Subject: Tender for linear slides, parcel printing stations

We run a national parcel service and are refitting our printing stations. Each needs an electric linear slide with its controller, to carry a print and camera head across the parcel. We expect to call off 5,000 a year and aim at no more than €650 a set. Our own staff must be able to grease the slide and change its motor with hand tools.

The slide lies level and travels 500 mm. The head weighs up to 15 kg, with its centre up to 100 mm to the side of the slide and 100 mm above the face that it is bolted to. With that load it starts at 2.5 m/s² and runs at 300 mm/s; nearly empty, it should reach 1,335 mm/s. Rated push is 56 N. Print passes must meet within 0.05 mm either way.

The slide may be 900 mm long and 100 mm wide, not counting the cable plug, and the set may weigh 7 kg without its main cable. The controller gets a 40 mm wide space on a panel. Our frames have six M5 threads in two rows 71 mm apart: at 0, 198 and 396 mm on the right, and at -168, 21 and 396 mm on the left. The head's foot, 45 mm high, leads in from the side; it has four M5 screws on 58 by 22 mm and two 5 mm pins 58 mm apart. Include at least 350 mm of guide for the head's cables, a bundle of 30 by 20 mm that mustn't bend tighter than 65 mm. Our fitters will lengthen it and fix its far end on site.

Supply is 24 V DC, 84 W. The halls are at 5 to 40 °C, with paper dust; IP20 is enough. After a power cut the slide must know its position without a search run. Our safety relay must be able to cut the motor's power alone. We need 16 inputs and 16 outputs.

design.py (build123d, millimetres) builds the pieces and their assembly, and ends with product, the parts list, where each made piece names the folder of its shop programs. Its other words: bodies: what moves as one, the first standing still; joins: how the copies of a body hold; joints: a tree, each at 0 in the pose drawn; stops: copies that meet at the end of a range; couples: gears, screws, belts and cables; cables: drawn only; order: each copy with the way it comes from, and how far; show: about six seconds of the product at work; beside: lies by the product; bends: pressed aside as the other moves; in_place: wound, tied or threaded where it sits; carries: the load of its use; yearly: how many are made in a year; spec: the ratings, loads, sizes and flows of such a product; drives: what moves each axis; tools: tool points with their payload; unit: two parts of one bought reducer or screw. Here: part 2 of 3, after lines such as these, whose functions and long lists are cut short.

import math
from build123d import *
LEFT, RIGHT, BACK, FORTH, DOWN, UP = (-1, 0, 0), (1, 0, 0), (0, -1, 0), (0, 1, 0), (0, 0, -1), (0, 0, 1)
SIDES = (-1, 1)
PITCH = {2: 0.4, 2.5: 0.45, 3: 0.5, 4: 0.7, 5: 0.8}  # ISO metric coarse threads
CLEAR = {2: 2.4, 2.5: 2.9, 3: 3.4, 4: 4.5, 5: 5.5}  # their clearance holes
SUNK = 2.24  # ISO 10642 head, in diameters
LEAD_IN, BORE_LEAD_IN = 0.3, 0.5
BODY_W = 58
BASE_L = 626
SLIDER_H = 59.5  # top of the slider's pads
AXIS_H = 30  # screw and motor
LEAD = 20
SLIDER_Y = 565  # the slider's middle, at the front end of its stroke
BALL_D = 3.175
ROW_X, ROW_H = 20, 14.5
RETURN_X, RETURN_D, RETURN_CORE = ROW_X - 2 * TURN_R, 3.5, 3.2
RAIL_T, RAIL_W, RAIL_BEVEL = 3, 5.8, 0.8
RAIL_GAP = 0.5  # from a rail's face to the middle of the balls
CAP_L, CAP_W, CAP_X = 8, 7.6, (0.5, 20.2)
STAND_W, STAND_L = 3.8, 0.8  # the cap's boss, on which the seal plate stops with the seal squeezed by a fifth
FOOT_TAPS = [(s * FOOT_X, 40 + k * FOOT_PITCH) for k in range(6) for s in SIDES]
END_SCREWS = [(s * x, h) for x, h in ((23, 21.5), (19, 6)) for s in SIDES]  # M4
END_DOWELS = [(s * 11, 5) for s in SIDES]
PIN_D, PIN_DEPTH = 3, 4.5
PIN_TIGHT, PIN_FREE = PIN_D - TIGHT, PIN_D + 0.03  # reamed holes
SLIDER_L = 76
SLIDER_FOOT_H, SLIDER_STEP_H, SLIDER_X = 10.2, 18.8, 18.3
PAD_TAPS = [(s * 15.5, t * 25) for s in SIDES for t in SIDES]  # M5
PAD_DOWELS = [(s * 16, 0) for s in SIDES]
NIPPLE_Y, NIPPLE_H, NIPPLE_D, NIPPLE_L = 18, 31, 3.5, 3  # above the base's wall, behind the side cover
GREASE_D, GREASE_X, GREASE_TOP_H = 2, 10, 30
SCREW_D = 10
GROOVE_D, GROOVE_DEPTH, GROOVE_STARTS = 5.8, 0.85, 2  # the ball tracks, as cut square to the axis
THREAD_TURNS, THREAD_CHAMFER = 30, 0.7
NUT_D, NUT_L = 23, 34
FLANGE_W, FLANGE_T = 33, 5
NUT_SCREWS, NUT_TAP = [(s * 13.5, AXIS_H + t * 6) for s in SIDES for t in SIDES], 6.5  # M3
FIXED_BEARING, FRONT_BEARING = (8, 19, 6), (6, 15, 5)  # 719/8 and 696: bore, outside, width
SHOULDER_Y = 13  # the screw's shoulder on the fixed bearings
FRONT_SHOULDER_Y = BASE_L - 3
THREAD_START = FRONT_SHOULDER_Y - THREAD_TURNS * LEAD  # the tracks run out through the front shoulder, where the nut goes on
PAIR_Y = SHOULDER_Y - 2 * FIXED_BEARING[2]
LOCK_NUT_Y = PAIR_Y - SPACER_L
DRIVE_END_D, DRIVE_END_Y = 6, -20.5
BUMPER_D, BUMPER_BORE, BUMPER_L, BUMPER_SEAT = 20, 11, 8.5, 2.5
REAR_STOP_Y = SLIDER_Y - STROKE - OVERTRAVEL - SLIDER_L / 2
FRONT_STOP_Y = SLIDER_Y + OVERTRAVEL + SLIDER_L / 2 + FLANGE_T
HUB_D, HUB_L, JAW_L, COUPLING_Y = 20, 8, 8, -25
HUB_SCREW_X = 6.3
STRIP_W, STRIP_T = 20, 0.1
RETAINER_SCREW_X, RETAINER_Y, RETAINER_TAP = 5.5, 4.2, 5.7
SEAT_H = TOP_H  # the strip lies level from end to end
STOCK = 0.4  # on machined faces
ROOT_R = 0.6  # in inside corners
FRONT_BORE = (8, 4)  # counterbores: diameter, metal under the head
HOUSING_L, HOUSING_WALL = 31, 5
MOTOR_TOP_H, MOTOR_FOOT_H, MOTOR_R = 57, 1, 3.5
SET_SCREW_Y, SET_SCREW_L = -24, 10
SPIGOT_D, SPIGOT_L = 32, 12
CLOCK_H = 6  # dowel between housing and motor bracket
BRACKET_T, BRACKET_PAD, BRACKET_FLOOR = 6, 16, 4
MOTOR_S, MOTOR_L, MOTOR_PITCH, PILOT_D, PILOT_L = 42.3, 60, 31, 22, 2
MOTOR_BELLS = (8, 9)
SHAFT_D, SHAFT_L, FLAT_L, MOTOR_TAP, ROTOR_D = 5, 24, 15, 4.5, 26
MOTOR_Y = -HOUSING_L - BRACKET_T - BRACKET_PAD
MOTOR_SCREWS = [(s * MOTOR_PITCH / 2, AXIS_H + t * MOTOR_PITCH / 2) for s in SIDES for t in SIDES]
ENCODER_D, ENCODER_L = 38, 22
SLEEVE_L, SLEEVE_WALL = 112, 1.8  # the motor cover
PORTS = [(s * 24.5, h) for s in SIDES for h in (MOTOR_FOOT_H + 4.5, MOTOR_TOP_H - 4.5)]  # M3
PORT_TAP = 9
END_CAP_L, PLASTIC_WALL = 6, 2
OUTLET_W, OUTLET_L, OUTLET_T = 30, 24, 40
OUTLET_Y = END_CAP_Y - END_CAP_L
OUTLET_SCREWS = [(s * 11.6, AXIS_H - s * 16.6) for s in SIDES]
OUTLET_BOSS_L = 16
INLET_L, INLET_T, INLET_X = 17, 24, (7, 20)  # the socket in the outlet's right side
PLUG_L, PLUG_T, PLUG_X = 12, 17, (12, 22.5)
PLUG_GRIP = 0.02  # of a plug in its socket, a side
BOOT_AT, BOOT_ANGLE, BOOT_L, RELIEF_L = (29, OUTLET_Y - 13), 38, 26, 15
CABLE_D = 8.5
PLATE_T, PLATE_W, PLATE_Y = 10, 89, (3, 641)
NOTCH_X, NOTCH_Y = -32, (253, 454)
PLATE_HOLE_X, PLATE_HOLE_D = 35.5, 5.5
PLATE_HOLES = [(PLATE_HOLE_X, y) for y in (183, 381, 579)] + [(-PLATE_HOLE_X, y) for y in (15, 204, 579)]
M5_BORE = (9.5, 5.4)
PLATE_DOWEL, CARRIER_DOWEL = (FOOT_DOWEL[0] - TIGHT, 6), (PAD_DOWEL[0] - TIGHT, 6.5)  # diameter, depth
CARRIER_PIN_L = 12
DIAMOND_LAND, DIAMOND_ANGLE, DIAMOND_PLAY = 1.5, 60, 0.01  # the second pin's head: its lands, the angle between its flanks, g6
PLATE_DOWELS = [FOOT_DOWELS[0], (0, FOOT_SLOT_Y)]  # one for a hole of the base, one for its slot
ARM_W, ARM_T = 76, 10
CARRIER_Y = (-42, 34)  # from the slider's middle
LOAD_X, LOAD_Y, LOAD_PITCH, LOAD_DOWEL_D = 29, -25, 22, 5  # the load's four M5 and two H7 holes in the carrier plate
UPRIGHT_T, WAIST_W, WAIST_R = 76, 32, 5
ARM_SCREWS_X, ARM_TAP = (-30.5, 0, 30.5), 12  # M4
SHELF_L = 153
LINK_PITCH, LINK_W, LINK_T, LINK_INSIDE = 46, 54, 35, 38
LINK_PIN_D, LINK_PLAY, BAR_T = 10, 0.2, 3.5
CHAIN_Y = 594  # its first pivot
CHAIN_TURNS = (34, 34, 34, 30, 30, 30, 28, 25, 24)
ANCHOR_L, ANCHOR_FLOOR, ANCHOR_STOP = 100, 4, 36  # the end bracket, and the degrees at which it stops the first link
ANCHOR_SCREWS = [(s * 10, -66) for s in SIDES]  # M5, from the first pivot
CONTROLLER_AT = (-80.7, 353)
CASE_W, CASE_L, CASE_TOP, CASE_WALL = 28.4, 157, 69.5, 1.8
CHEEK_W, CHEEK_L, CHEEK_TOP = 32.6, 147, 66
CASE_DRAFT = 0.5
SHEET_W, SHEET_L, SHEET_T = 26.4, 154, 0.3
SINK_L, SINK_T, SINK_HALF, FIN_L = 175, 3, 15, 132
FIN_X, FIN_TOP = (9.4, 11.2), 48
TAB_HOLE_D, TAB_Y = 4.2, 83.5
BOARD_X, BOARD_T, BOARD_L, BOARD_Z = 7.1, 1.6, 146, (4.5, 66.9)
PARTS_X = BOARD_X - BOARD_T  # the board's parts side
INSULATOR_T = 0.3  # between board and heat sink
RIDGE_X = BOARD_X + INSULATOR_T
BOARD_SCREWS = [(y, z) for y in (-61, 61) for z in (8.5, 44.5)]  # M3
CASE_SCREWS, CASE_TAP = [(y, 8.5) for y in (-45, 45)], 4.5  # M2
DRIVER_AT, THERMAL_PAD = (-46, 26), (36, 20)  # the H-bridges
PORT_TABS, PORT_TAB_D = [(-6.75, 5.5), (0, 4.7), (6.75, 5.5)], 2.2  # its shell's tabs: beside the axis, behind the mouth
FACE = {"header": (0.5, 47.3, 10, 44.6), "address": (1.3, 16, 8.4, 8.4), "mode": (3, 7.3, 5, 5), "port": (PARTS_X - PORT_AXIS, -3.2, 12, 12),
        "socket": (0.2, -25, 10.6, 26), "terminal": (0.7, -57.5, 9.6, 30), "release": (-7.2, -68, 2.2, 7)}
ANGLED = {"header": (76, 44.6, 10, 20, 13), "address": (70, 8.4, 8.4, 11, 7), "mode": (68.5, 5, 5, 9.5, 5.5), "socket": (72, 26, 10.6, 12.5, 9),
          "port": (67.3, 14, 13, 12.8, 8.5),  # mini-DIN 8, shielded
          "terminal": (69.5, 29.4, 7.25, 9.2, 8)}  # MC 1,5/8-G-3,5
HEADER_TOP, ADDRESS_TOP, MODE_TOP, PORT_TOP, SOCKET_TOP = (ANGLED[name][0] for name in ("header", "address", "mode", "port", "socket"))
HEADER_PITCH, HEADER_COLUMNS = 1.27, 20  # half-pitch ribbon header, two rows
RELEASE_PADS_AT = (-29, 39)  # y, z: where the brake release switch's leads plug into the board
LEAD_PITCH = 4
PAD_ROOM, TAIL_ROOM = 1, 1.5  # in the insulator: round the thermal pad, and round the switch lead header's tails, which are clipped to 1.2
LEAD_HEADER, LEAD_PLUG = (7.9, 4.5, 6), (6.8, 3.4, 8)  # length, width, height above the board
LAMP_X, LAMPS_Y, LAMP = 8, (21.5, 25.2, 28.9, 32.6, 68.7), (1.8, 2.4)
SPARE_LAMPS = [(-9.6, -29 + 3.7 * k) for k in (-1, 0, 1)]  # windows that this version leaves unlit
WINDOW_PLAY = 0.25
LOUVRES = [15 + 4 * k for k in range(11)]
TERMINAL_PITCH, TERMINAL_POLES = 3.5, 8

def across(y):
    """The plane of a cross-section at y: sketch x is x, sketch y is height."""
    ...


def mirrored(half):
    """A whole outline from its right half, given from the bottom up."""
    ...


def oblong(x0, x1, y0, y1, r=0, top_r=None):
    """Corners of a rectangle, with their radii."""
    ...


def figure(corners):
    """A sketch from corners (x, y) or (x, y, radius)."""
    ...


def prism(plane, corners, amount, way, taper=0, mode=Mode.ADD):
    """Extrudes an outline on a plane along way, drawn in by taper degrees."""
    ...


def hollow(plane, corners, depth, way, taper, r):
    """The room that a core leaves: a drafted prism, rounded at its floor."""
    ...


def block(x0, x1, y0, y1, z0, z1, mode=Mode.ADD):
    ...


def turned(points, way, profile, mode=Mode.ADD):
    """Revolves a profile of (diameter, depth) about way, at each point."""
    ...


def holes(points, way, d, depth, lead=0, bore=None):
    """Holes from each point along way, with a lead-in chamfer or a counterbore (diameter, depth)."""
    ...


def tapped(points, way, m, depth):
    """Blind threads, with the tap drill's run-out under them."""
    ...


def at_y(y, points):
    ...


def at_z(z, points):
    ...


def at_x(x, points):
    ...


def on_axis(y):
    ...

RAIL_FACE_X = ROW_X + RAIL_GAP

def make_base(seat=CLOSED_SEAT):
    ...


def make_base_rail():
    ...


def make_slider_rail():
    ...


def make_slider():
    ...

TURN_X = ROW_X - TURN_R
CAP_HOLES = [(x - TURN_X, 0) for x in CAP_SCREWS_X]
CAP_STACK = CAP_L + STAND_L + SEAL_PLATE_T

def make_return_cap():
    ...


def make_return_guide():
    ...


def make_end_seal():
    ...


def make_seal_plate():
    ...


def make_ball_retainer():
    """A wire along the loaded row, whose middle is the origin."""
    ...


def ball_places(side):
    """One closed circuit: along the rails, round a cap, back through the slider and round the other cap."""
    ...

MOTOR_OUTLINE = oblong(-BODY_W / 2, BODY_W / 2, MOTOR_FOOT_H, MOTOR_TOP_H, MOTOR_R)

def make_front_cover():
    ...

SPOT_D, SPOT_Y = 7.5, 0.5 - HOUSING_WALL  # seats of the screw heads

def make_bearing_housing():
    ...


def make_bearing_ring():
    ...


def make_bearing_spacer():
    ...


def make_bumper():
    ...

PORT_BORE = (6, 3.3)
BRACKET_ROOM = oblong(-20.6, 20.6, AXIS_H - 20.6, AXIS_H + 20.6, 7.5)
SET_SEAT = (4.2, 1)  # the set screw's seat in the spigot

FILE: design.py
def motor_bracket_casting():
    deep = BRACKET_T + BRACKET_PAD
    with BuildPart() as bracket:
        prism(across(STOCK), MOTOR_OUTLINE, BRACKET_T + STOCK, BACK, taper=1)
        prism(across(-BRACKET_T), oblong(-23, 23, AXIS_H - 23, AXIS_H + 23, 10), BRACKET_PAD + STOCK, BACK, taper=1.5)
        step = bracket.faces().filter_by(Axis.Y).sort_by(Axis.Y)[1]
        fillet(step.inner_wires()[0].edges(), ROOT_R)
        add(hollow(across(STOCK), BRACKET_ROOM, deep - BRACKET_FLOOR + STOCK, BACK, 1.5, 0.8), mode=Mode.SUBTRACT)
        root, floor = SPIGOT_D + 1.6, BRACKET_FLOOR - deep
        turned(on_axis(0), FORTH, [(root + 2 * ROOT_R, floor), (root + 0.6 * ROOT_R, floor + 0.3 * ROOT_R), (root, floor + ROOT_R), (SPIGOT_D + 0.5, SPIGOT_L + STOCK)])
        turned(on_axis(0), FORTH, [(PILOT_D - 0.6, -deep - STOCK), (PILOT_D - 2.6, SPIGOT_L + STOCK)], Mode.SUBTRACT)
    return bracket.part


SPIGOT_FIT, PILOT_BORE = SPIGOT_D - 0.04, PILOT_D + 0.03


def make_motor_bracket():
    casting, deep = motor_bracket_casting(), BRACKET_T + BRACKET_PAD
    with BuildPart() as bracket:
        add(casting)
        with BuildPart(mode=Mode.SUBTRACT):  # the joint face and the spigot are machined together
            block(-BODY_W, BODY_W, 0, 2 * SPIGOT_L, -1, SLIDER_H)
            turned(on_axis(0), FORTH, [(SPIGOT_FIT, 0), (SPIGOT_FIT, SPIGOT_L - BORE_LEAD_IN), (SPIGOT_FIT - 2 * BORE_LEAD_IN, SPIGOT_L)], Mode.SUBTRACT)
        block(-BODY_W, BODY_W, -deep - 1, -deep, -1, SLIDER_H, Mode.SUBTRACT)
        holes(on_axis(-deep), FORTH, PILOT_BORE, deep + SPIGOT_L, lead=LEAD_IN)  # NEMA 17: 22 pilot, four M3 on a 31 square
        holes(at_y(-deep, MOTOR_SCREWS), FORTH, CLEAR[3], BRACKET_FLOOR)
        holes(at_y(0, PORTS), BACK, CLEAR[3], BRACKET_T, bore=PORT_BORE)
        holes([(0, 0, CLOCK_H)], BACK, PIN_FREE, PIN_DEPTH, lead=LEAD_IN)
        holes([(0, SET_SCREW_Y + HOUSING_L, AXIS_H + SPIGOT_D / 2)], DOWN, *SET_SEAT)
    return bracket.part


def sleeve_section():
    """The motor cover's extrusion, with an open screw port in each corner."""
    with BuildSketch() as section:
        add(figure(oblong(SLEEVE_WALL - BODY_W / 2, BODY_W / 2 - SLEEVE_WALL, MOTOR_FOOT_H + SLEEVE_WALL, MOTOR_TOP_H - SLEEVE_WALL)))
        for x, h in PORTS:
            with Locations((x + math.copysign(2, x), h + math.copysign(2, h - AXIS_H))):
                RectangleRounded(10.4, 10.4, 2.4, mode=Mode.SUBTRACT)
        for x, h in PORTS:
            with Locations(Location((x, h), 45 if x * (h - AXIS_H) > 0 else 135)):
                Circle((3 - PITCH[3]) / 2)
                Rectangle(5, 1.2, align=(Align.MAX if h > AXIS_H else Align.MIN, Align.CENTER))
    return figure(MOTOR_OUTLINE) - section.face()


def make_motor_cover():
    section = sleeve_section().face()
    with BuildPart() as cover:
        prism(across(0), section, SLEEVE_L, BACK)
        holes(at_y(0, PORTS), BACK, 3, PORT_TAP)
        holes(at_y(-SLEEVE_L, PORTS), FORTH, 3, PORT_TAP)
    return cover.part


WIRE_WINDOW = oblong(-11, 6, AXIS_H - 10, AXIS_H + 10, 3)
TAPPING_PILOT, TAPPING_BOSS_L = 2.3, 8
END_CAP_ROOM = mirrored([(20.3, MOTOR_FOOT_H + PLASTIC_WALL, 1), (20.3, 9.7, 3), (BODY_W / 2 - PLASTIC_WALL, 9.7, 1), (BODY_W / 2 - PLASTIC_WALL, 48.3, 1), (20.3, 48.3, 3), (20.3, MOTOR_TOP_H - PLASTIC_WALL, 1)])


def make_end_cap():
    w = PLASTIC_WALL
    with BuildPart() as cap:
        prism(across(0), MOTOR_OUTLINE, END_CAP_L, BACK, taper=2)
        fillet(cap.edges().group_by(Axis.Y)[0], 1)
        add(hollow(across(0), END_CAP_ROOM, END_CAP_L - w, BACK, 2, 0.6), mode=Mode.SUBTRACT)
        turned(at_y(-END_CAP_L + w, OUTLET_SCREWS), FORTH, [(6.2, 0), (5.9, TAPPING_BOSS_L - w)])
        holes(at_y(-END_CAP_L, OUTLET_SCREWS), FORTH, TAPPING_PILOT, TAPPING_BOSS_L)
        turned(at_y(-END_CAP_L, PORTS), FORTH, [(6.2, 0), (6, 3), (CLEAR[3], 3), (CLEAR[3], END_CAP_L)], Mode.SUBTRACT)
        prism(across(-END_CAP_L), WIRE_WINDOW, w, FORTH, mode=Mode.SUBTRACT)
    return cap.part


def outlet_room():
    w, x, t = PLASTIC_WALL, OUTLET_W / 2, OUTLET_T / 2
    a, b = OUTLET_SCREWS[1][0] - 5, OUTLET_SCREWS[0][1] - AXIS_H - 5  # it steps round the two screws
    corners = [(w - x, w - t, 1.5), (a, w - t, 1.5), (a, -b, 4), (x - w, -b, 1), (x - w, t - w, 1.5), (-a, t - w, 1.5), (-a, b, 4), (w - x, b, 1)]
    return hollow(across(0), [(u, AXIS_H + v, r) for u, v, r in corners], OUTLET_L - w - 0.8, BACK, 1, 0.6)


OUTLET_WINDOW_T, OUTLET_WINDOW_L = 19.6, INLET_L + 0.1  # height at its closed end, and length
SHUT_OFF = 3  # degrees, where the mould's core shuts on its cavity


def outlet_window():
    """The socket's window, which widens toward the rim behind the socket's flanges."""
    half = OUTLET_WINDOW_T / 2 + OUTLET_WINDOW_L * math.tan(math.radians(SHUT_OFF))
    return prism(across(0), oblong(OUTLET_W / 2 - 2 * PLASTIC_WALL, OUTLET_W / 2 + PLASTIC_WALL, AXIS_H - half, AXIS_H + half), OUTLET_WINDOW_L, BACK, taper=SHUT_OFF)


def make_cable_outlet():
    room, window, x, t, dome = outlet_room(), outlet_window(), OUTLET_W / 2, OUTLET_T / 2, 100
    with BuildPart() as outlet:
        prism(across(0), oblong(-x, x, AXIS_H - t, AXIS_H + t, 2.5), OUTLET_L + 1, BACK, taper=1)
        turned([(0, dome - OUTLET_L, 0)], UP, [(2 * dome, 0), (2 * dome, SLIDER_H)], Mode.INTERSECT)
        fillet(outlet.faces().sort_by(Axis.Y)[0].edges(), 1.8)
        add(room, mode=Mode.SUBTRACT)
        for (u, h), s in zip(OUTLET_SCREWS, SIDES):  # notches for the screw heads
            prism(across(-OUTLET_BOSS_L), oblong(u - s * 3, u + s * 8, h + s * 3, h - s * 8, 3), OUTLET_L, BACK, taper=-1, mode=Mode.SUBTRACT)
        turned(at_y(0, OUTLET_SCREWS), BACK, [(3.5, 0), (3.2, OUTLET_BOSS_L)], Mode.SUBTRACT)
        add(window, mode=Mode.SUBTRACT)
    return outlet.part


# ---------------------------------------------------------------- mounting plate and chain bracket

PLATE_OUTLINE = [(-PLATE_W / 2, PLATE_Y[0]), (PLATE_W / 2, PLATE_Y[0]), (PLATE_W / 2, PLATE_Y[1]), (-PLATE_W / 2, PLATE_Y[1]),
                 (-PLATE_W / 2, NOTCH_Y[1]), (NOTCH_X, NOTCH_Y[1], 4.5), (NOTCH_X, NOTCH_Y[0], 4.5), (-PLATE_W / 2, NOTCH_Y[0])]


def make_mounting_plate():
    with BuildPart() as plate:
        prism(Plane.XY, PLATE_OUTLINE, PLATE_T, UP)
        holes(at_z(0, PLATE_HOLES), UP, PLATE_HOLE_D, PLATE_T)
        holes(at_z(0, FOOT_TAPS), UP, CLEAR[5], PLATE_T, bore=M5_BORE)
        holes(at_z(PLATE_T, PLATE_DOWELS), DOWN, *PLATE_DOWEL, lead=LEAD_IN)
    return plate.part


ARM_TAPS = [(x, ARM_T / 2) for x in ARM_SCREWS_X]
LOAD_TAPS = [(s * LOAD_X, LOAD_Y + t * LOAD_PITCH / 2) for s in SIDES for t in SIDES]
LOAD_DOWELS = [(s * LOAD_X, LOAD_Y) for s in SIDES]


def make_carrier_plate():
    with BuildPart() as plate:
        block(-ARM_W / 2, ARM_W / 2, *CARRIER_Y, 0, ARM_T)
        holes(at_z(ARM_T, PAD_TAPS), DOWN, CLEAR[5], ARM_T, bore=M5_BORE)
        holes(at_z(0, PAD_DOWELS), UP, *CARRIER_DOWEL, lead=LEAD_IN)
        tapped(at_y(CARRIER_Y[1], ARM_TAPS), BACK, 4, ARM_TAP)
        # Load face: four M5 on 58 x 22 and two 5 H7, all through and clear of the slider cover
        holes(at_z(ARM_T, LOAD_TAPS), DOWN, 5, ARM_T)
        holes(at_z(ARM_T, LOAD_DOWELS), DOWN, LOAD_DOWEL_D, ARM_T, lead=LEAD_IN)
    return plate.part


UPRIGHT_OUTLINE = mirrored([(ARM_W / 2, 0), (ARM_W / 2, ARM_T - 0.5), (WAIST_W / 2, ARM_T - 0.5, WAIST_R), (WAIST_W / 2, UPRIGHT_T - ARM_T - 1, WAIST_R), (ARM_W / 2, UPRIGHT_T - ARM_T - 1), (ARM_W / 2, UPRIGHT_T)])
UPRIGHT_HOLES = [(x, y) for x in ARM_SCREWS_X for y in (ARM_T / 2, UPRIGHT_T - ARM_T / 2)]


def make_upright():
    with BuildPart() as upright:
        prism(Plane.XY, UPRIGHT_OUTLINE, ARM_T, UP)
        holes(at_z(0, UPRIGHT_HOLES), UP, CLEAR[4], ARM_T)
    return upright.part


SHELF_TAPS = [(x, y + CHAIN_Y - SLIDER_Y - CARRIER_Y[1]) for x, y in ANCHOR_SCREWS]


def make_chain_shelf():
    with BuildPart() as shelf:
        block(-ARM_W / 2, ARM_W / 2, -SHELF_L, 0, 0, ARM_T)
        holes(at_z(0, SHELF_TAPS), UP, 5, ARM_T)
        tapped(at_y(0, ARM_TAPS), BACK, 4, ARM_TAP)
    return shelf.part


# ---------------------------------------------------------------- controller


def window(x, y, w, length, play=WINDOW_PLAY):
    return oblong(x - w / 2 - play, x + w / 2 + play, y - length / 2 - play, y + length / 2 + play, 0.3)


WINDOWS = [window(*place) for place in FACE.values()] + [window(*place, *LAMP, 0) for place in [(LAMP_X, y) for y in LAMPS_Y] + SPARE_LAMPS]
SLITS = [oblong(s * 10.2 - 0.8, s * 10.2 + 0.8, z, z + 10.4) for s in SIDES for z in (12, 24, 36, 48)]  # in both end walls
SLITS += [oblong(x - 2.4, x + 2.4, 11, 12.4) for x in (-6, 0, 6)]
GRILLE = SLITS + [oblong(-8, 8, z - 1, z + 1) for z in LOUVRES]
GRILLE += [[(s * x, z) for x, z in ((1.4, 58), (8, 58), (8, 59.4), (4, 59.4), (4, 63), (1.4, 63))] for s in SIDES]
CASE_SIDE_X = CHEEK_W / 2 + (CHEEK_TOP - CASE_SCREWS[0][1]) * math.tan(math.radians(CASE_DRAFT))


def case_body(wall):
    """The case's outside, or with wall the room inside it."""
    with BuildPart() as body:
        for w, length, top in ((CASE_W, CASE_L, CASE_TOP), (CHEEK_W, CHEEK_L, CHEEK_TOP)):
            grow = (top - SINK_T) * math.tan(math.radians(CASE_DRAFT)) - wall
            prism(Plane.XY.offset(SINK_T), oblong(-w / 2 - grow, w / 2 + grow, -length / 2 - grow, length / 2 + grow, 1 if wall else 1.6), top - SINK_T - wall * 1.15, UP, taper=CASE_DRAFT)
        fillet(body.edges().group_by(Axis.Z)[-1], 0.6)
    return body.part


def make_controller_case():
    outside, room = case_body(0), case_body(CASE_WALL)
    with BuildPart() as case:
        add(outside)
        add(room, mode=Mode.SUBTRACT)
        prism(Plane.XY.offset(CASE_TOP - SHEET_T), window(0, 0, SHEET_W, SHEET_L, 0.1), SHEET_T, UP, mode=Mode.SUBTRACT)
        for corners in WINDOWS:
            prism(Plane.XY.offset(CASE_TOP), corners, 2 * CASE_WALL, DOWN, mode=Mode.SUBTRACT)
        for s, vents in zip(SIDES, (SLITS, GRILLE)):
            for corners in vents:
                prism(across(s * (CASE_L / 2 - CASE_WALL - 0.5)), corners, 2 * CASE_WALL, (0, s, 0), mode=Mode.SUBTRACT)
        turned(at_x(CASE_SIDE_X, CASE_SCREWS), LEFT, [(2 * SUNK + 1, -0.5), (CLEAR[2], (2 * SUNK - CLEAR[2]) / 2), (CLEAR[2], CASE_WALL + 0.5)], Mode.SUBTRACT)
    return case.part


SHEET_OUTLINE = oblong(-SHEET_W / 2, SHEET_W / 2, -SHEET_L / 2, SHEET_L / 2, 0.6)


def make_face_sheet():
    with BuildPart() as sheet:
        prism(Plane.XY, SHEET_OUTLINE, SHEET_T, UP)
        for corners in WINDOWS:
            prism(Plane.XY, corners, SHEET_T, UP, mode=Mode.SUBTRACT)
    return sheet.part


RIDGE_Z = (13, 41)  # the board lies on a ridge below the one and above the other
SINK_SECTION = [(-SINK_HALF, 0, 0.5), (SINK_HALF, 0, 0.5), (SINK_HALF, RIDGE_Z[0], 0.5), (FIN_X[1], RIDGE_Z[0] + 1, 0.5), (FIN_X[1], FIN_TOP, 0.5), (RIDGE_X, FIN_TOP, 0.5), (RIDGE_X, RIDGE_Z[1], 0.5),
                (FIN_X[0], RIDGE_Z[1], 0.8), (FIN_X[0], RIDGE_Z[0], 0.8), (RIDGE_X, RIDGE_Z[0], 0.5), (RIDGE_X, SINK_T, 0.8), (-SINK_HALF, SINK_T, 0.5)]


def make_heat_sink():
    with BuildPart() as sink:
        prism(across(-SINK_L / 2), SINK_SECTION, SINK_L, FORTH)
        for s in SIDES:
            block(0, SINK_HALF, *sorted((s * FIN_L / 2, s * SINK_L / 2)), SINK_T, FIN_TOP, Mode.SUBTRACT)
        holes([(0, TAB_Y, 0)], UP, TAB_HOLE_D, SINK_T)
        with BuildSketch():
            with Locations((0, -SINK_L / 2)):
                SlotCenterToCenter(SINK_L - 2 * TAB_Y, TAB_HOLE_D, rotation=90)
        extrude(amount=SINK_T, mode=Mode.SUBTRACT)
        holes(at_x(RIDGE_X, BOARD_SCREWS), RIGHT, 3, SINK_HALF - RIDGE_X)
        tapped(at_x(SINK_HALF, CASE_SCREWS), LEFT, 2, CASE_TAP)
    return sink.part


BOARD_OUTLINE = oblong(-BOARD_L / 2, BOARD_L / 2, *BOARD_Z, 1)
BOARD_HOLES = [(-y, z) for y, z in BOARD_SCREWS]


INSULATOR_OUTLINE = oblong(-FIN_L / 2 - 1, FIN_L / 2 + 1, BOARD_Z[0], FIN_TOP + 1, 1)
INSULATOR_WINDOW = oblong(-RELEASE_PADS_AT[0] - LEAD_PITCH / 2 - TAIL_ROOM, -DRIVER_AT[0] + THERMAL_PAD[0] / 2 + PAD_ROOM,
                          DRIVER_AT[1] - THERMAL_PAD[1] / 2 - PAD_ROOM, RELEASE_PADS_AT[1] + TAIL_ROOM, 0.5)


def make_board_insulator():
    """It keeps the board's underside off the heat sink's ridges; the thermal pad and the switch lead header's tails pass through its window."""
    with BuildPart() as film:
        prism(Plane.XY, INSULATOR_OUTLINE, INSULATOR_T, UP)
        prism(Plane.XY, INSULATOR_WINDOW, INSULATOR_T, UP, mode=Mode.SUBTRACT)
        holes(at_z(0, BOARD_HOLES), UP, CLEAR[3], INSULATOR_T)
    return film.part


def make_controller_board():
    with BuildPart() as board:
        prism(Plane.XY, BOARD_OUTLINE, BOARD_T, UP)
        holes(at_z(0, BOARD_HOLES), UP, 3.2, BOARD_T)
        holes([(x - FACE["port"][1], PORT_TOP - behind, 0) for x, behind in PORT_TABS], UP, PORT_TAB_D, BOARD_T)
    return board.part


# ---------------------------------------------------------------- bought: fasteners and bearings


def shank(d, length, start=0):
    return [(d, start), (d, length - 0.12 * d), (0.76 * d, length)]


def hex_socket(top, key, depth):
    with BuildSketch(Plane.XY.offset(top)) as socket:
        RegularPolygon(key / 2, 6, major_radius=False)
    extrude(socket.sketch, amount=-depth, mode=Mode.SUBTRACT)


def cross_recess(top, size, depth):
    for w, length in ((size, size / 5), (size / 5, size)):
        block(-w / 2, w / 2, -length / 2, length / 2, top - depth, top, Mode.SUBTRACT)


def make_cap_screw(d, length):
    head, key = {2: (3.8, 1.5), 2.5: (4.5, 2), 3: (5.5, 2.5), 4: (7, 3), 5: (8.5, 4)}[d]
    with BuildPart() as screw:
        turned([(0, 0, 0)], DOWN, [(0.9 * head, -d), (head, -0.9 * d), (head, 0), *shank(d, length)])
        hex_socket(d, key, 0.55 * d)
    return screw.part


def make_pan_screw(d, length, head=5.6, high=2.4):
    with BuildPart() as screw:
        turned([(0, 0, 0)], DOWN, [(head, -high), (head, 0), *shank(d, length)])
        fillet(screw.edges().group_by(Axis.Z)[-1], high / 2)
        cross_recess(high, d, 0.7 * high)
    return screw.part


def make_sunk_screw(d, length):
    with BuildPart() as screw:
        turned([(0, 0, 0)], DOWN, [(SUNK * d, 0), *shank(d, length, (SUNK - 1) * d / 2)])
        hex_socket(0, 0.65 * d, 0.5 * d)
    return screw.part


def make_set_screw(d, length):
    with BuildPart() as screw:
        turned([(0, 0, 0)], DOWN, shank(d, length))
        hex_socket(0, d / 2, 0.6 * d)
    return screw.part


def make_dowel(d, length):
    with BuildPart() as pin:
        Cylinder(d / 2, length, align=(Align.CENTER, Align.CENTER, Align.MIN))
        chamfer(pin.edges().filter_by(GeomType.CIRCLE), d / 10)
    return pin.part


def make_diamond_pin(d, length, shank_l):
    """Its head bears on two lands toward y and is relieved along x, where the round dowel stands, so the two holes' distance may stray."""
    head_l, r = length - shank_l, (d - DIAMOND_PLAY) / 2
    land_y = math.sqrt(r**2 - (DIAMOND_LAND / 2) ** 2)
    corner_x = DIAMOND_LAND / 2 + land_y * math.tan(math.radians(DIAMOND_ANGLE / 2))
    with BuildPart() as pin:
        turned([(0, 0, 0)], UP, [(0.8 * d, 0), (2 * r, d / 10), (2 * r, head_l), (d, head_l), (d, length - d / 10), (0.8 * d, length)])
        for s in SIDES:
            relief = [(s * corner_x, 0), (s * DIAMOND_LAND / 2, land_y), (s * DIAMOND_LAND / 2, d), (s * d, d), (s * d, -d), (s * DIAMOND_LAND / 2, -d), (s * DIAMOND_LAND / 2, -land_y)]
            prism(Plane.XY, relief, head_l, UP, mode=Mode.SUBTRACT)
    return pin.part


def make_ball(d):
    with BuildPart() as ball:
        Sphere(d / 2)
    return ball.part


def make_tube(outside, inside, length):
    with BuildPart() as tube:
        Cylinder(outside / 2, length, align=(Align.CENTER, Align.CENTER, Align.MIN))
        Hole(inside / 2)
    return tube.part


def make_inner_ring(bore, outside, width):
    return make_tube(bore + 0.32 * (outside - bore), bore, width)


def make_outer_ring(bore, outside, width):
    """With its balls and cage."""
    land = outside - 0.32 * (outside - bore)
    with BuildPart() as ring:
        Cylinder(outside / 2, width, align=(Align.CENTER, Align.CENTER, Align.MIN))
        turned([(0, 0, 0)], UP, [(land, 0), (land, 0.3), (bore + outside - land + 0.1, 0.3), (bore + outside - land + 0.1, width - 0.3), (land, width - 0.3), (land, width)], Mode.SUBTRACT)
    return ring.part


def make_lock_nut():
    with BuildPart() as nut:
        with BuildSketch():
            RegularPolygon(13 / 2, 6, major_radius=False)
        extrude(amount=4)
        turned([(0, 0, 0)], UP, [(13, 0), (15.1, 0.8), (15.1, 3.2), (13, 4)], Mode.INTERSECT)
        Hole(FIXED_BEARING[0] / 2)
    return nut.part


CIRCLIP_GROOVE, CIRCLIP_T = 5.7, 0.7  # DIN 471, 6 mm


def make_circlip():
    inner = CIRCLIP_GROOVE / 2
    with BuildPart() as ring:
        with BuildSketch():
            with Locations((0, 0.25)):
                Circle(inner + 1.05)
            with Locations((-1.95, -1.7), (1.95, -1.7)):
                Rectangle(2.4, 5.5, align=(Align.CENTER, Align.MAX))
            Circle(inner + 2.7, mode=Mode.INTERSECT)
            Circle(inner, mode=Mode.SUBTRACT)
            Rectangle(1.5, 8, align=(Align.CENTER, Align.MAX), mode=Mode.SUBTRACT)
            with Locations((-1.95, -3.9), (1.95, -3.9)):
                Circle(0.6, mode=Mode.SUBTRACT)
        extrude(amount=CIRCLIP_T)
    return ring.part


def make_grease_nipple():
    with BuildPart() as nipple:
        turned([(0, 0, 0)], DOWN, [(NIPPLE_D, -0.6), (NIPPLE_D + 1, -0.3), (NIPPLE_D + 1, 0), (NIPPLE_D + 0.06, 0), (NIPPLE_D + 0.06, NIPPLE_L - 0.3), (NIPPLE_D - 0.6, NIPPLE_L)])
        turned([(0, 0, 0)], DOWN, [(2.6, -0.6), (1.5, 0), (1.5, NIPPLE_L)], Mode.SUBTRACT)
    return nipple.part


# ---------------------------------------------------------------- bought: drive

LOCK_THREAD_Y = (LOCK_NUT_Y - 5, LOCK_NUT_Y + 2)


def make_ball_screw():
    """Along z, with its machined ends; the front journal is k5."""
    rear, front, groove = FIXED_BEARING[0], FRONT_BEARING[0] + 0.005, FRONT_SHOULDER_Y + FRONT_BEARING[2]
    with BuildSketch() as section:
        Circle(SCREW_D / 2)
        with PolarLocations((SCREW_D + GROOVE_D) / 2 - GROOVE_DEPTH, GROOVE_STARTS):
            Circle(GROOVE_D / 2, mode=Mode.SUBTRACT)
    turn = Solid.extrude_linear_with_rotation(section.face(), (0, 0, 0), (0, 0, LEAD), 360)
    shoulder = SCREW_D - 2 * THREAD_CHAMFER
    with BuildPart() as last:
        add(turn)
        turned([(0, 0, 0)], UP, [(shoulder + 2 * (LEAD + 1), -1), (shoulder - 2, LEAD + 1)], Mode.INTERSECT)
    with BuildPart() as screw:
        turned([(0, 0, 0)], UP, [(DRIVE_END_D - 1, DRIVE_END_Y), (DRIVE_END_D, DRIVE_END_Y + 0.5), (DRIVE_END_D, LOCK_THREAD_Y[0]), (rear - 1, LOCK_THREAD_Y[0]), (rear, LOCK_THREAD_Y[0] + 0.5), (rear, SHOULDER_Y),
                                 (SCREW_D, SHOULDER_Y), (SCREW_D, FRONT_SHOULDER_Y), (front, FRONT_SHOULDER_Y), (front, groove), (CIRCLIP_GROOVE, groove),
                                 (CIRCLIP_GROOVE, groove + 0.8), (front, groove + 0.8), (front, groove + 1.7), (front - 0.6, groove + 2)])
        holes([(0, 0, THREAD_START)], UP, 2 * SCREW_D, THREAD_TURNS * LEAD)
        add([Pos(0, 0, THREAD_START + k * LEAD) * length for k, length in enumerate([turn] * (THREAD_TURNS - 1) + [last.solid()])])
    return screw.part

def make_ball_nut():
    """The flange's seat lies on y = 0."""
    with BuildPart() as nut:
        prism(across(0), oblong(-FLANGE_W / 2, FLANGE_W / 2, AXIS_H - NUT_D / 2, AXIS_H + NUT_D / 2, 4), FLANGE_T, FORTH)
        turned(on_axis(0), BACK, [(NUT_D - 0.02, 0), (NUT_D - 0.02, NUT_L - FLANGE_T - 0.8), (NUT_D - 1.6, NUT_L - FLANGE_T)])
        holes(on_axis(FLANGE_T), BACK, SCREW_D + 0.4, NUT_L, bore=(13, 1))
        holes(at_y(0, NUT_SCREWS), FORTH, CLEAR[3], FLANGE_T)
        holes([(-NUT_D / 2, NIPPLE_Y - SLIDER_L / 2, NIPPLE_H)], RIGHT, GREASE_D, NUT_D)  # its grease ports
    return nut.part


HUB_SEAT = 2.5  # from the slit to the clamp screw's head


def sectors(z, length, angle, starts, inner):
    """Jaws or legs of the coupling."""
    section = Plane.XZ * figure(oblong(inner, HUB_D / 2, z, z + length))
    add([Rot(0, 0, start - angle / 2) * Solid.revolve(section, angle, Axis.Z) for start in starts])


def make_coupling_hub(bore):
    with BuildPart() as hub:
        Cylinder(HUB_D / 2, HUB_L, align=(Align.CENTER, Align.CENTER, Align.MIN))
        sectors(HUB_L, JAW_L - 0.6, 50, (90, 270), 5)
        holes([(0, 0, 0)], UP, bore, HUB_L, lead=LEAD_IN)
        block(0, HUB_D, -0.4, 0.4, 0, HUB_L, Mode.SUBTRACT)
        holes([(HUB_SCREW_X, HUB_D / 2, HUB_L / 2)], BACK, CLEAR[2.5], HUB_D / 2, bore=(4.8, HUB_D / 2 - HUB_SEAT))
        holes([(HUB_SCREW_X, 0, HUB_L / 2)], BACK, 2.5, HUB_D / 2)
    return hub.part


def make_coupling_spider():
    with BuildPart() as spider:
        Cylinder(4.8, JAW_L, align=(Align.CENTER, Align.CENTER, Align.MIN))
        sectors(0, JAW_L, 40, (45, 135, 225, 315), 4.5)
        Hole(2)
    return spider.part


def motor_slice(top, length):
    """A length of the motor's body, which lies behind y = 0."""
    s, c = MOTOR_S / 2, 4.5
    prism(across(-top), mirrored([(s - c, -s), (s, c - s), (s, s - c), (s - c, s)]), length, BACK)


MOTOR_TAPS = [(x, 0, h - AXIS_H) for x, h in MOTOR_SCREWS]


def make_motor_bells():
    with BuildPart() as bells:
        motor_slice(0, MOTOR_BELLS[0])
        turned([(0, 0, 0)], FORTH, [(PILOT_D, 0), (PILOT_D, PILOT_L)])
        motor_slice(MOTOR_L - MOTOR_BELLS[1], MOTOR_BELLS[1])
        holes([(0, PILOT_L, 0)], BACK, SHAFT_D + 0.1, MOTOR_L + PILOT_L)
        holes(MOTOR_TAPS, BACK, 3, MOTOR_TAP)
    return bells.part


def make_motor_stator():
    """Eight wound poles."""
    with BuildPart() as stator:
        motor_slice(MOTOR_BELLS[0], MOTOR_L - sum(MOTOR_BELLS))
        holes([(0, 0, 0)], BACK, ROTOR_D + 0.4, MOTOR_L)
        holes([(16 * math.cos(a), 0, 16 * math.sin(a)) for a in (math.radians(22.5 + 45 * k) for k in range(8))], BACK, 4.5, MOTOR_L)
    return stator.part


def make_motor_rotor():
    """With its shaft, and the encoder's code disc on the rear end."""
    first, last, disc = MOTOR_BELLS[0] + 0.1, MOTOR_L - MOTOR_BELLS[1] - 0.1, MOTOR_L + 5
    with BuildPart() as rotor:
        turned([(0, 0, 0)], BACK, [(SHAFT_D - 0.6, -SHAFT_L), (SHAFT_D, 0.3 - SHAFT_L), (SHAFT_D, first), (ROTOR_D, first), (ROTOR_D, last), (SHAFT_D, last), (SHAFT_D, disc - 3), (10, disc - 3), (10, disc), (28, disc), (28, disc + 1)])
        block(-SHAFT_D, -SHAFT_D / 2 + 0.5, SHAFT_L - FLAT_L, SHAFT_L, -SHAFT_D, SHAFT_D, Mode.SUBTRACT)
    return rotor.part


def make_encoder():
    with BuildPart() as encoder:
        turned([(0, -MOTOR_L, 0)], BACK, [(ENCODER_D, 0), (ENCODER_D, ENCODER_L - 1), (ENCODER_D - 2, ENCODER_L)])
        holes([(0, -MOTOR_L, 0)], BACK, ENCODER_D - 6, 7)
    return encoder.part


INLET_MID = -INLET_L / 2


def make_actuator_socket():
    """It slides into the outlet's window, a flange on each side of the wall."""
    with BuildPart() as socket:
        for x0, x1, tall in ((INLET_X[0], 12.6, 22), (12.6, OUTLET_W / 2, OUTLET_WINDOW_T - 0.1), (OUTLET_W / 2, INLET_X[1], INLET_T)):
            block(x0, x1, -INLET_L, 0, AXIS_H - tall / 2, AXIS_H + tall / 2)
        block(*PLUG_X, INLET_MID - PLUG_L / 2, INLET_MID + PLUG_L / 2, AXIS_H - PLUG_T / 2, AXIS_H + PLUG_T / 2, Mode.SUBTRACT)
    return socket.part


def make_actuator_plug():
    with BuildPart() as plug:
        block(*PLUG_X, INLET_MID - PLUG_L / 2 - PLUG_GRIP, INLET_MID + PLUG_L / 2 + PLUG_GRIP, AXIS_H - PLUG_T / 2, AXIS_H + PLUG_T / 2)
        block(PLUG_X[1] - 2, PLUG_X[1], INLET_MID - PLUG_L / 2, INLET_MID + PLUG_L / 2 + 1, AXIS_H - PLUG_T / 2 - 1, AXIS_H + PLUG_T / 2 + 1)
    return plug.part


BOOT_WAY = (math.cos(math.radians(BOOT_ANGLE)), math.sin(math.radians(BOOT_ANGLE)), 0)


def make_plug_boot():
    start = Plane((BOOT_AT[0], BOOT_AT[1] - OUTLET_Y, AXIS_H), x_dir=(-BOOT_WAY[1], BOOT_WAY[0], 0), z_dir=BOOT_WAY)
    ribs = [(d - 0.5 * k, BOOT_L + 4 + 2.2 * k + z) for k in range(5) for d, z in ((12.5, 0), (12.3, 1.4), (11, 1.4), (11, 2.2))]
    with BuildPart() as boot:
        prism(start, oblong(-6.5, 6.5, -11, 11, 1.5), BOOT_L, BOOT_WAY)
        turned([start.origin], BOOT_WAY, [(12.8, BOOT_L), *ribs])
        prism(start.offset(4), oblong(6, 10, -7, 7, 1), 16, BOOT_WAY)  # the latch's guard
        for run in (5.5, 20):  # windows of the catches that shut its halves
            prism(start.offset(run), oblong(2.5, 5, 9, 11), 2.5, BOOT_WAY, mode=Mode.SUBTRACT)
        turned([(PLUG_X[1], INLET_MID - 1.5, AXIS_H)], RIGHT, [(7, 0), (7, 9)])  # the wires
    return boot.part


# ---------------------------------------------------------------- bought: cable chain


def chain_cheek(pivots, lap, way):
    """One layer of a link's side. It is cut back round the pivot at lap, where the next link's layer lies. The bought links stop each other at 36 degrees; that stop isn't drawn."""
    r = LINK_T / 2
    with BuildSketch() as cheek:
        with Locations((sum(pivots) / 2, 0)):
            SlotCenterToCenter(pivots[1] - pivots[0], LINK_T)
        with Locations((lap, 0)):
            Circle(r + 0.4, mode=Mode.SUBTRACT)
        add(figure([(lap + way * 10, -r), (lap + way * 13.4, r), (lap - way * r, r), (lap - way * r, -r)]), mode=Mode.SUBTRACT)
    return cheek.face()


def chain_sides(inner, outer, pin):
    """Both sides of a link from their two layers, with the pins of the inner one."""
    seam = (LINK_W + LINK_INSIDE) / 4
    for s in SIDES:
        for face, x0, x1 in ((inner, LINK_INSIDE / 2, seam - LINK_PLAY), (outer, seam, LINK_W / 2)):
            layer = prism(Plane.YZ.offset(s * x0), face, x1 - x0, (s, 0, 0), mode=Mode.PRIVATE)
            add(layer)
        prism(Plane.YZ.offset(s * (seam - LINK_PLAY)), (inner & outer).face(), LINK_PLAY, (s, 0, 0))
        turned([(s * (seam - LINK_PLAY), pin, 0)], (s, 0, 0), [(LINK_PIN_D, 0), (LINK_PIN_D, 3.2), (LINK_PIN_D - 1.4, 3.9)])


def make_chain_link():
    r, mid = LINK_T / 2, LINK_PITCH / 2
    inner, outer = chain_cheek((0, LINK_PITCH), 0, 1), chain_cheek((0, LINK_PITCH), LINK_PITCH, -1)
    with BuildPart() as link:
        chain_sides(inner, outer, LINK_PITCH)
        sides = link.faces().filter_by(Axis.X).filter_by(lambda face: face.area > LINK_T**2 / 2).sort_by(Axis.X)
        fillet(sides[0].edges() + sides[-1].edges(), 1)
        for length, z in ((21, -r), (19, r - BAR_T)):  # crossbars, outside and inside the bend
            prism(Plane.YZ.offset(-LINK_INSIDE / 2), oblong(mid - length / 2, mid + length / 2, z + 0.6, z + BAR_T - 0.2, 1.2), LINK_INSIDE, RIGHT)
        holes([(-LINK_W / 2, 0, 0)], RIGHT, LINK_PIN_D + LINK_PLAY, LINK_W)
        holes([(0, mid + 5, -r)], UP, 2.5, 1.2)
    return link.part


def make_chain_anchor():
    """The end bracket; its pivot is the origin. A lug on each side stops the first link."""
    r, stop = LINK_T / 2, math.radians(ANCHOR_STOP)
    tail = figure([(-ANCHOR_L, -r), (-2, -r), (-2, 2), (-ANCHOR_L, 10 - r, 3)])
    edge = [(t * math.cos(stop) - r * math.sin(stop), t * math.sin(stop) + r * math.cos(stop)) for t in (0, 10)]  # where the link's edge comes to rest
    lug = figure([(-40, -8), (-12, -8), *edge, (-12, 26)])
    with BuildSketch() as inner:
        add(tail)
        Circle(r)
    with BuildSketch() as outer:
        add(tail)
        add(lug)
        Circle(r + 0.6, mode=Mode.SUBTRACT)
    with BuildPart() as anchor:
        chain_sides(inner.face(), outer.face(), 0)
        block(-LINK_INSIDE / 2, LINK_INSIDE / 2, -ANCHOR_L, 5, -r, ANCHOR_FLOOR - r)
        holes(at_z(-r, ANCHOR_SCREWS), UP, CLEAR[5], ANCHOR_FLOOR)
    return anchor.part


def link_places(first):
    places = [first * Rot(CHAIN_TURNS[0], 0, 0)]
    for turn in CHAIN_TURNS[1:]:
        places.append(places[-1] * Pos(0, LINK_PITCH, 0) * Rot(turn, 0, 0))
    return places


# ---------------------------------------------------------------- bought: the controller's connectors and switches

UNDER_FACE, LATCH_TOP, WIRES_TOP, TERMINAL_TOP = CASE_TOP - 2.6, 87, 78, 82


def face_block(name, z0, z1, less=0, mode=Mode.ADD):
    x, y, w, length = FACE[name]
    block(x - w / 2 + less, x + w / 2 - less, y - length / 2 + less, y + length / 2 - less, z0, z1, mode)


def angled_body(name):
    """A right-angle part: it lies on the board, its mouth toward the face."""
    y, (mouth, length, high, deep, _) = FACE[name][1], ANGLED[name]
    block(PARTS_X - high, PARTS_X, y - length / 2, y + length / 2, mouth - deep, mouth)


def make_ribbon_header():
    x, y, w, length = FACE["header"]
    with BuildPart() as header:
        angled_body("header")
        block(x - 3.2, x + 3.2, y - 15, y + 15, CASE_TOP, HEADER_TOP, Mode.SUBTRACT)
        for s in SIDES:  # the latches
            hook = [(16.5, HEADER_TOP), (21.5, HEADER_TOP), (21, 81), (22.2, LATCH_TOP), (18.5, LATCH_TOP), (15, 84), (15, 82.5), (17.5, 82.5)]
            prism(Plane.YZ.offset(x - 1.8), [(y + s * u, z) for u, z in hook], 3.6, RIGHT)
    return header.part


def make_header_pins():
    x, y = FACE["header"][:2]
    with BuildPart() as pins:
        block(x - 1.8, x + 1.8, y - 13.5, y + 13.5, CASE_TOP, CASE_TOP + 0.5)
        with Locations((x, y, CASE_TOP + 3)):
            with GridLocations(2 * HEADER_PITCH, HEADER_PITCH, 2, HEADER_COLUMNS):
                Box(0.7, 0.6, 5)
    return pins.part


def make_address_switch():
    x, y = FACE["address"][:2]
    with BuildPart() as switch:
        angled_body("address")
        holes([(x, y, ADDRESS_TOP)], DOWN, 4.4, 0.4)
        block(x - 0.4, x + 0.4, y - 1.6, y + 1.6, ADDRESS_TOP - 1.5, ADDRESS_TOP, Mode.SUBTRACT)
    return switch.part


def make_mode_switch():
    x, y = FACE["mode"][:2]
    with BuildPart() as switch:
        angled_body("mode")
        block(x + 0.2, x + 1.8, y - 0.8, y + 0.8, MODE_TOP, MODE_TOP + 3)
    return switch.part


def make_release_switch():
    x, y, w, length = FACE["release"]
    with BuildPart() as switch:
        face_block("release", UNDER_FACE, CASE_TOP - 0.6, -WINDOW_PLAY + 0.1)
        block(x - 2, x + 2, y - 6, y + 6, UNDER_FACE - 4, CASE_TOP - 1.15 * CASE_WALL)
        block(x - 0.8, x + 0.8, y - 1, y + 1, CASE_TOP - 0.6, CASE_TOP + 1.2)
    return switch.part


def lead_block(size, start, more=0, mode=Mode.ADD):
    """A body over the pads of that switch's leads, from start above the board."""
    (length, w, high), (y, z) = size, RELEASE_PADS_AT
    block(PARTS_X - high, PARTS_X - start, y - length / 2 - more, y + length / 2 + more, z - w / 2, z + w / 2, mode)


def make_lead_header():
    with BuildPart() as header:
        lead_block(LEAD_HEADER, 0)
        lead_block(LEAD_PLUG, 1.5, mode=Mode.SUBTRACT)
    return header.part


def make_lead_plug():
    with BuildPart() as plug:
        lead_block(LEAD_PLUG, 1.5, PLUG_GRIP)
    return plug.part


PORT_D, PORT_DEPTH = 9.5, 7  # mini-DIN


def make_teaching_port():
    with BuildPart() as port:
        angled_body("port")
        holes([(*FACE["port"][:2], PORT_TOP)], DOWN, PORT_D, PORT_DEPTH, lead=LEAD_IN)
    return port.part


def make_dummy_plug():
    with BuildPart() as plug:
        turned([(0, 0, 0)], UP, [(PORT_D - 0.6, 1 - PORT_DEPTH), (PORT_D, 1.3 - PORT_DEPTH), (PORT_D, 0), (12, 0), (12, 22), (10.5, 25), (8, 27), (7.2, 36), (5, 36), (5, 38)])
    return plug.part


def make_controller_socket():
    with BuildPart() as socket:
        angled_body("socket")
        face_block("socket", SOCKET_TOP - 7, SOCKET_TOP, 1, Mode.SUBTRACT)
    return socket.part


def make_controller_plug():
    x, y, w, length = FACE["socket"]
    with BuildPart() as plug:
        face_block("socket", SOCKET_TOP - 7, WIRES_TOP, 1 - PLUG_GRIP)
        block(x - w / 2 - 0.5, x - w / 2 + 1, y - 5, y + 5, SOCKET_TOP + 1, WIRES_TOP + 1)  # the latch
    return plug.part


POLES_Y = [FACE["terminal"][1] + TERMINAL_PITCH * (k - (TERMINAL_POLES - 1) / 2) for k in range(TERMINAL_POLES)]
ENTRY_X, LEVER_X, PROBE_X = (FACE["terminal"][0] + x for x in (1.7, -1.3, -3.4))


def terminal_nose(more=0, mode=Mode.ADD):
    """The part of the plug that stands in its header."""
    y, (mouth, length, high, _, _), wall = FACE["terminal"][1], ANGLED["terminal"], 0.8 - more
    block(PARTS_X - high + wall, PARTS_X - wall, y - length / 2 + wall, y + length / 2 - wall, mouth - 6.5, mouth, mode)


def make_terminal_header():
    with BuildPart() as header:
        angled_body("terminal")
        terminal_nose(mode=Mode.SUBTRACT)
    return header.part


def make_terminal_plug():
    with BuildPart() as plug:
        terminal_nose(PLUG_GRIP)
        face_block("terminal", CASE_TOP, TERMINAL_TOP)
        holes([(ENTRY_X, y, TERMINAL_TOP) for y in POLES_Y], DOWN, 2.4, 8, lead=LEAD_IN)
        holes([(PROBE_X, y, TERMINAL_TOP) for y in POLES_Y], DOWN, 1.5, 4)
    return plug.part


def make_terminal_levers():
    with BuildPart() as levers:
        block(LEVER_X - 0.8, LEVER_X + 0.8, POLES_Y[0], POLES_Y[-1], TERMINAL_TOP, TERMINAL_TOP + 0.4)
        with Locations(*[(LEVER_X, y, TERMINAL_TOP + 1) for y in POLES_Y]):
            Box(2.2, 2.6, 2)
    return levers.part


def make_terminal_tag():
    edge = FACE["terminal"][0] - FACE["terminal"][2] / 2
    with BuildPart() as tag:
        block(edge - 7, edge, POLES_Y[1], POLES_Y[-1] + 2, TERMINAL_TOP - 1, TERMINAL_TOP - 0.6)
        block(edge - 0.4, edge, POLES_Y[1], POLES_Y[-1] + 2, TERMINAL_TOP - 8, TERMINAL_TOP - 0.6)
    return tag.part


def make_cable_sleeve(length):
    """Two lengths of heat-shrink, thicker where they overlap."""
    with BuildPart() as sleeve:
        turned([(0, 0, 0)], UP, [(10.6, 0), (10.6, 0.2 * length), (11.8, 0.25 * length), (11.8, 0.6 * length), (10.6, 0.62 * length), (10.6, length)])
        Hole((CABLE_D + 0.1) / 2)
    return sleeve.part


def make_thermal_pad():
    """As it sits, squeezed from 3 thick."""
    with BuildPart() as pad:
        Box(FIN_X[0] - BOARD_X, *THERMAL_PAD, align=(Align.MIN, Align.CENTER, Align.CENTER))
    return pad.part


# ---------------------------------------------------------------- assembly

BODY = Pos(0, 0, PLATE_T)
SLIDER = BODY * Pos(0, SLIDER_Y, 0)
CONTROLLER = Pos(*CONTROLLER_AT, 0)
AXIS_Z = PLATE_T + AXIS_H
UPRIGHT_Y = CARRIER_Y[1] + ARM_T
SHELF_H = SLIDER_H + UPRIGHT_T - ARM_T
CHAIN = BODY * Pos(0, CHAIN_Y, SHELF_H + ARM_T + LINK_T / 2)
CAP_PLACES = [SLIDER * Location(Plane((s * TURN_X, end * SLIDER_L / 2, ROW_H), x_dir=(s, 0, 0), z_dir=(0, 0, s * end))) for end in SIDES for s in SIDES]
RETAINER_PLACES = [BODY * Pos(0, y, SEAT_H + STRIP_T) * Rot(0, 0, turn) for y, turn in ((-RETAINER_Y, 180), (BASE_L + RETAINER_Y, 0))]
COVER_PLACES = [BODY * Pos(0, BASE_L / 2, 0) * Rot(0, 0, turn) for turn in (0, 180)]
HUB_PLACES = [BODY * Location(Plane((0, COUPLING_Y + s * (JAW_L / 2 + HUB_L), AXIS_H), x_dir=slit, z_dir=(0, -s, 0))) for s, slit in ((1, LEFT), (-1, UP))]
CARRIER_PIN_PLACES = [SLIDER * Pos(x, y, SLIDER_H + CARRIER_DOWEL[1] - CARRIER_PIN_L) for x, y in PAD_DOWELS]
MOTOR = BODY * Pos(0, MOTOR_Y, AXIS_H)
OUTLET = BODY * Pos(0, OUTLET_Y, 0)


def along(frame, points, way):
    """Places whose z runs along way."""
    return [frame * Location(Plane(p, z_dir=way)) for p in points]


def driven(frame, points, way):
    """Places of screws that are driven along way."""
    return along(frame, points, -Vector(way))


def axial(y, way=FORTH):
    return along(BODY, on_axis(y), way)[0]


def copies(places, piece):
    return [place * piece for place in places]


CABLE_WAY = [(67, -101, 28), (61, -77, 15), (47, -58, 7), (30, -47, 4.5), (-32, -10, 4.5), (-100, 17, 4.5), (-168, 46, 4.5), (-219, 81, 4.5), (-262, 126, 4.5), (-282, 170, 4.5), (-271, 209, 4.5),
             (-230, 226, 4.5), (-186, 211, 4.5), (-165, 166, 4.5), (-168, 116, 4.5), (-174, 80, 8), (-160, 55, 14), (-131, 47, 9), (-97, 60, 4.5), (-76, 96, 4.5), (-76, 129, 4.5), (-95, 167, 4.5),
             (-102, 206, 4.5), (-95, 238, 6), (-71, 263, 13), (-46, 269, 31), (-35, 248, 50), (-36, 215, 56), (-43, 170, 58), (-51, 116, 59), (-49, 72, 57), (-44, 32, 56), (-34, 1, 65),
             (-10, -8, 70), (19, -7, 70), (45, 11, 68), (62, 37, 63), (71, 68, 60), (68, 100, 56), (62, 120, 50), (51, 128, 36), (40, 119, 21), (35, 100, 15), (35, 65, 19), (37, 32, 33), (40, 1, 54),
             (27, -19, 72), (-1, -23, 74), (-29, -17, 74), (-50, 5, 73), (-59, 40, 72), (-53, 72, 72), (-53, 100, 71), (-69, 121, 61), (-93, 117, 45), (-115, 90, 26), (-121, 58, 20),
             (-114, 22, 14), (-108, -15, 5), (-123, -44, 4.5), (-156, -57, 4.5), (-185, -45, 4.5), (-196, -16, 6), (-185, 17, 14), (-160, 49, 25), (-127, 71, 34), (-87, 89, 34), (-62, 112, 35),
             (-58, 137, 43), (-74, 155, 55), (-104, 166, 76), (-130, 175, 78), (-140, 196, 60), (-127, 213, 46), (-92, 236, 41), (-66, 259, 48), (-56, 283, 57), (-56, 321, 70)]
BOOT_END = Vector(*BOOT_AT, AXIS_Z) + Vector(BOOT_WAY) * (BOOT_L + RELIEF_L)
SLEEVE_WAY = Vector(CABLE_WAY[-1]) - Vector(CABLE_WAY[-2])
MARKER_WAY = Vector(CABLE_WAY[-4]) - Vector(CABLE_WAY[-5])

if __name__ == "__main__":
    assembly = Compound(children=[
        Location() * make_mounting_plate(),  # Mounting plate-1
        *copies(driven(Location(), at_z(M5_BORE[1], FOOT_TAPS), UP), make_cap_screw(5, 12)),  # Foot screw
        *copies([Pos(x, y, PLATE_T - PLATE_DOWEL[1]) for x, y in PLATE_DOWELS], make_dowel(4, 10)),  # Foot dowel
        BODY * make_base(),  # Base-1
        *copies([BODY * Pos(s * (RAIL_FACE_X + RAIL_T), BASE_L / 2, ROW_H) * Rot(0, -s * 90, 0) for s in SIDES], make_base_rail()),  # Base rail
        SLIDER * make_slider(),  # Slider-1
        *copies([SLIDER * Pos(s * (ROW_X - RAIL_GAP - RAIL_T), 0, ROW_H) * Rot(0, s * 90, 0) for s in SIDES], make_slider_rail()),  # Slider rail
        *copies([SLIDER * place for s in SIDES for place in ball_places(s)], make_ball(BALL_D)),  # Guide ball
        *copies(CAP_PLACES, make_return_cap()),  # Return cap
        *copies(CAP_PLACES, make_return_guide()),  # Return guide
        *copies([SLIDER * Rot(0, 0, turn) * Pos(ROW_X, 0, ROW_H) for turn in (180, 0)], make_ball_retainer()),  # Ball retainer
        *copies([place * Pos(0, CAP_L, 0) for place in CAP_PLACES], make_end_seal()),  # End seal
        *copies([place * Pos(0, CAP_L + STAND_L, 0) * Rot(-90, 0, 0) for place in CAP_PLACES], make_seal_plate()),  # Seal plate
        *copies([p for place in CAP_PLACES for p in driven(place, at_y(CAP_STACK, CAP_HOLES), BACK)], make_cap_screw(2, 14)),  # Return cap screw
        *copies([driven(SLIDER, [(s * SLIDER_X, NIPPLE_Y, NIPPLE_H)], (-s, 0, 0))[0] for s in SIDES], make_grease_nipple()),  # Grease nipple
        *copies([SLIDER * Pos(s * RETURN_X, NIPPLE_Y, SLIDER_FOOT_H + 1.2) for s in SIDES], make_ball(GREASE_D)),  # Sealing ball
        axial(0) * make_ball_screw(),  # Ball screw-1
        SLIDER * Pos(0, SLIDER_L / 2, 0) * make_ball_nut(),  # Ball nut-1
        *copies(driven(SLIDER, at_y(SLIDER_L / 2 + FLANGE_T, NUT_SCREWS), BACK), make_cap_screw(3, 10)),  # Nut screw
        BODY * make_bearing_housing(),  # Bearing housing-1
        *copies(along(BODY, at_y(-4, END_DOWELS), FORTH) + along(BODY, [(0, -HOUSING_L - 4, CLOCK_H)], FORTH), make_dowel(PIN_D, 8)),  # Locating pin
        *copies(driven(BODY, at_y(SPOT_Y, END_SCREWS), FORTH) + driven(BODY, at_y(BASE_L + FRONT_BORE[1], END_SCREWS), BACK), make_cap_screw(4, 12)),  # End screw
        *copies([axial(PAIR_Y + k * FIXED_BEARING[2]) for k in range(2)], make_outer_ring(*FIXED_BEARING)),  # Fixed bearing outer ring
        *copies([axial(PAIR_Y + k * FIXED_BEARING[2]) for k in range(2)], make_inner_ring(*FIXED_BEARING)),  # Fixed bearing inner ring
        axial(PAIR_Y, BACK) * make_bearing_ring(),  # Bearing ring-1
        axial(PAIR_Y, BACK) * make_bearing_spacer(),  # Bearing spacer-1
        axial(LOCK_NUT_Y, BACK) * make_lock_nut(),  # Lock nut-1
        axial(FRONT_SHOULDER_Y) * make_outer_ring(*FRONT_BEARING),  # Front bearing outer ring-1
        axial(FRONT_SHOULDER_Y) * make_inner_ring(*FRONT_BEARING),  # Front bearing inner ring-1
        axial(FRONT_SHOULDER_Y + FRONT_BEARING[2] + 0.05) * make_circlip(),  # Circlip-1
        BODY * Pos(0, BASE_L, 0) * make_front_cover(),  # Front cover-1
        *copies([axial(REAR_STOP_Y - BUMPER_L), axial(FRONT_STOP_Y + BUMPER_L, BACK)], make_bumper()),  # Bumper
        HUB_PLACES[0] * make_coupling_hub(DRIVE_END_D),  # Screw hub-1
        HUB_PLACES[1] * make_coupling_hub(SHAFT_D),  # Motor hub-1
        HUB_PLACES[0] * Pos(0, 0, HUB_L) * make_coupling_spider(),  # Coupling spider-1
        *copies([driven(place, [(HUB_SCREW_X, HUB_SEAT, HUB_L / 2)], BACK)[0] for place in HUB_PLACES], make_cap_screw(2.5, 8)),  # Hub screw
        BODY * Pos(0, -HOUSING_L, 0) * make_motor_bracket(),  # Motor bracket-1
        BODY * Pos(0, SET_SCREW_Y, AXIS_H + SPIGOT_D / 2 - SET_SEAT[1] + SET_SCREW_L) * make_set_screw(4, SET_SCREW_L),  # Motor unit set screw-1
        MOTOR * make_motor_bells(),  # Motor bells-1
        MOTOR * make_motor_stator(),  # Motor stator-1
        MOTOR * make_motor_rotor(),  # Motor rotor-1
        MOTOR * make_encoder(),  # Encoder-1
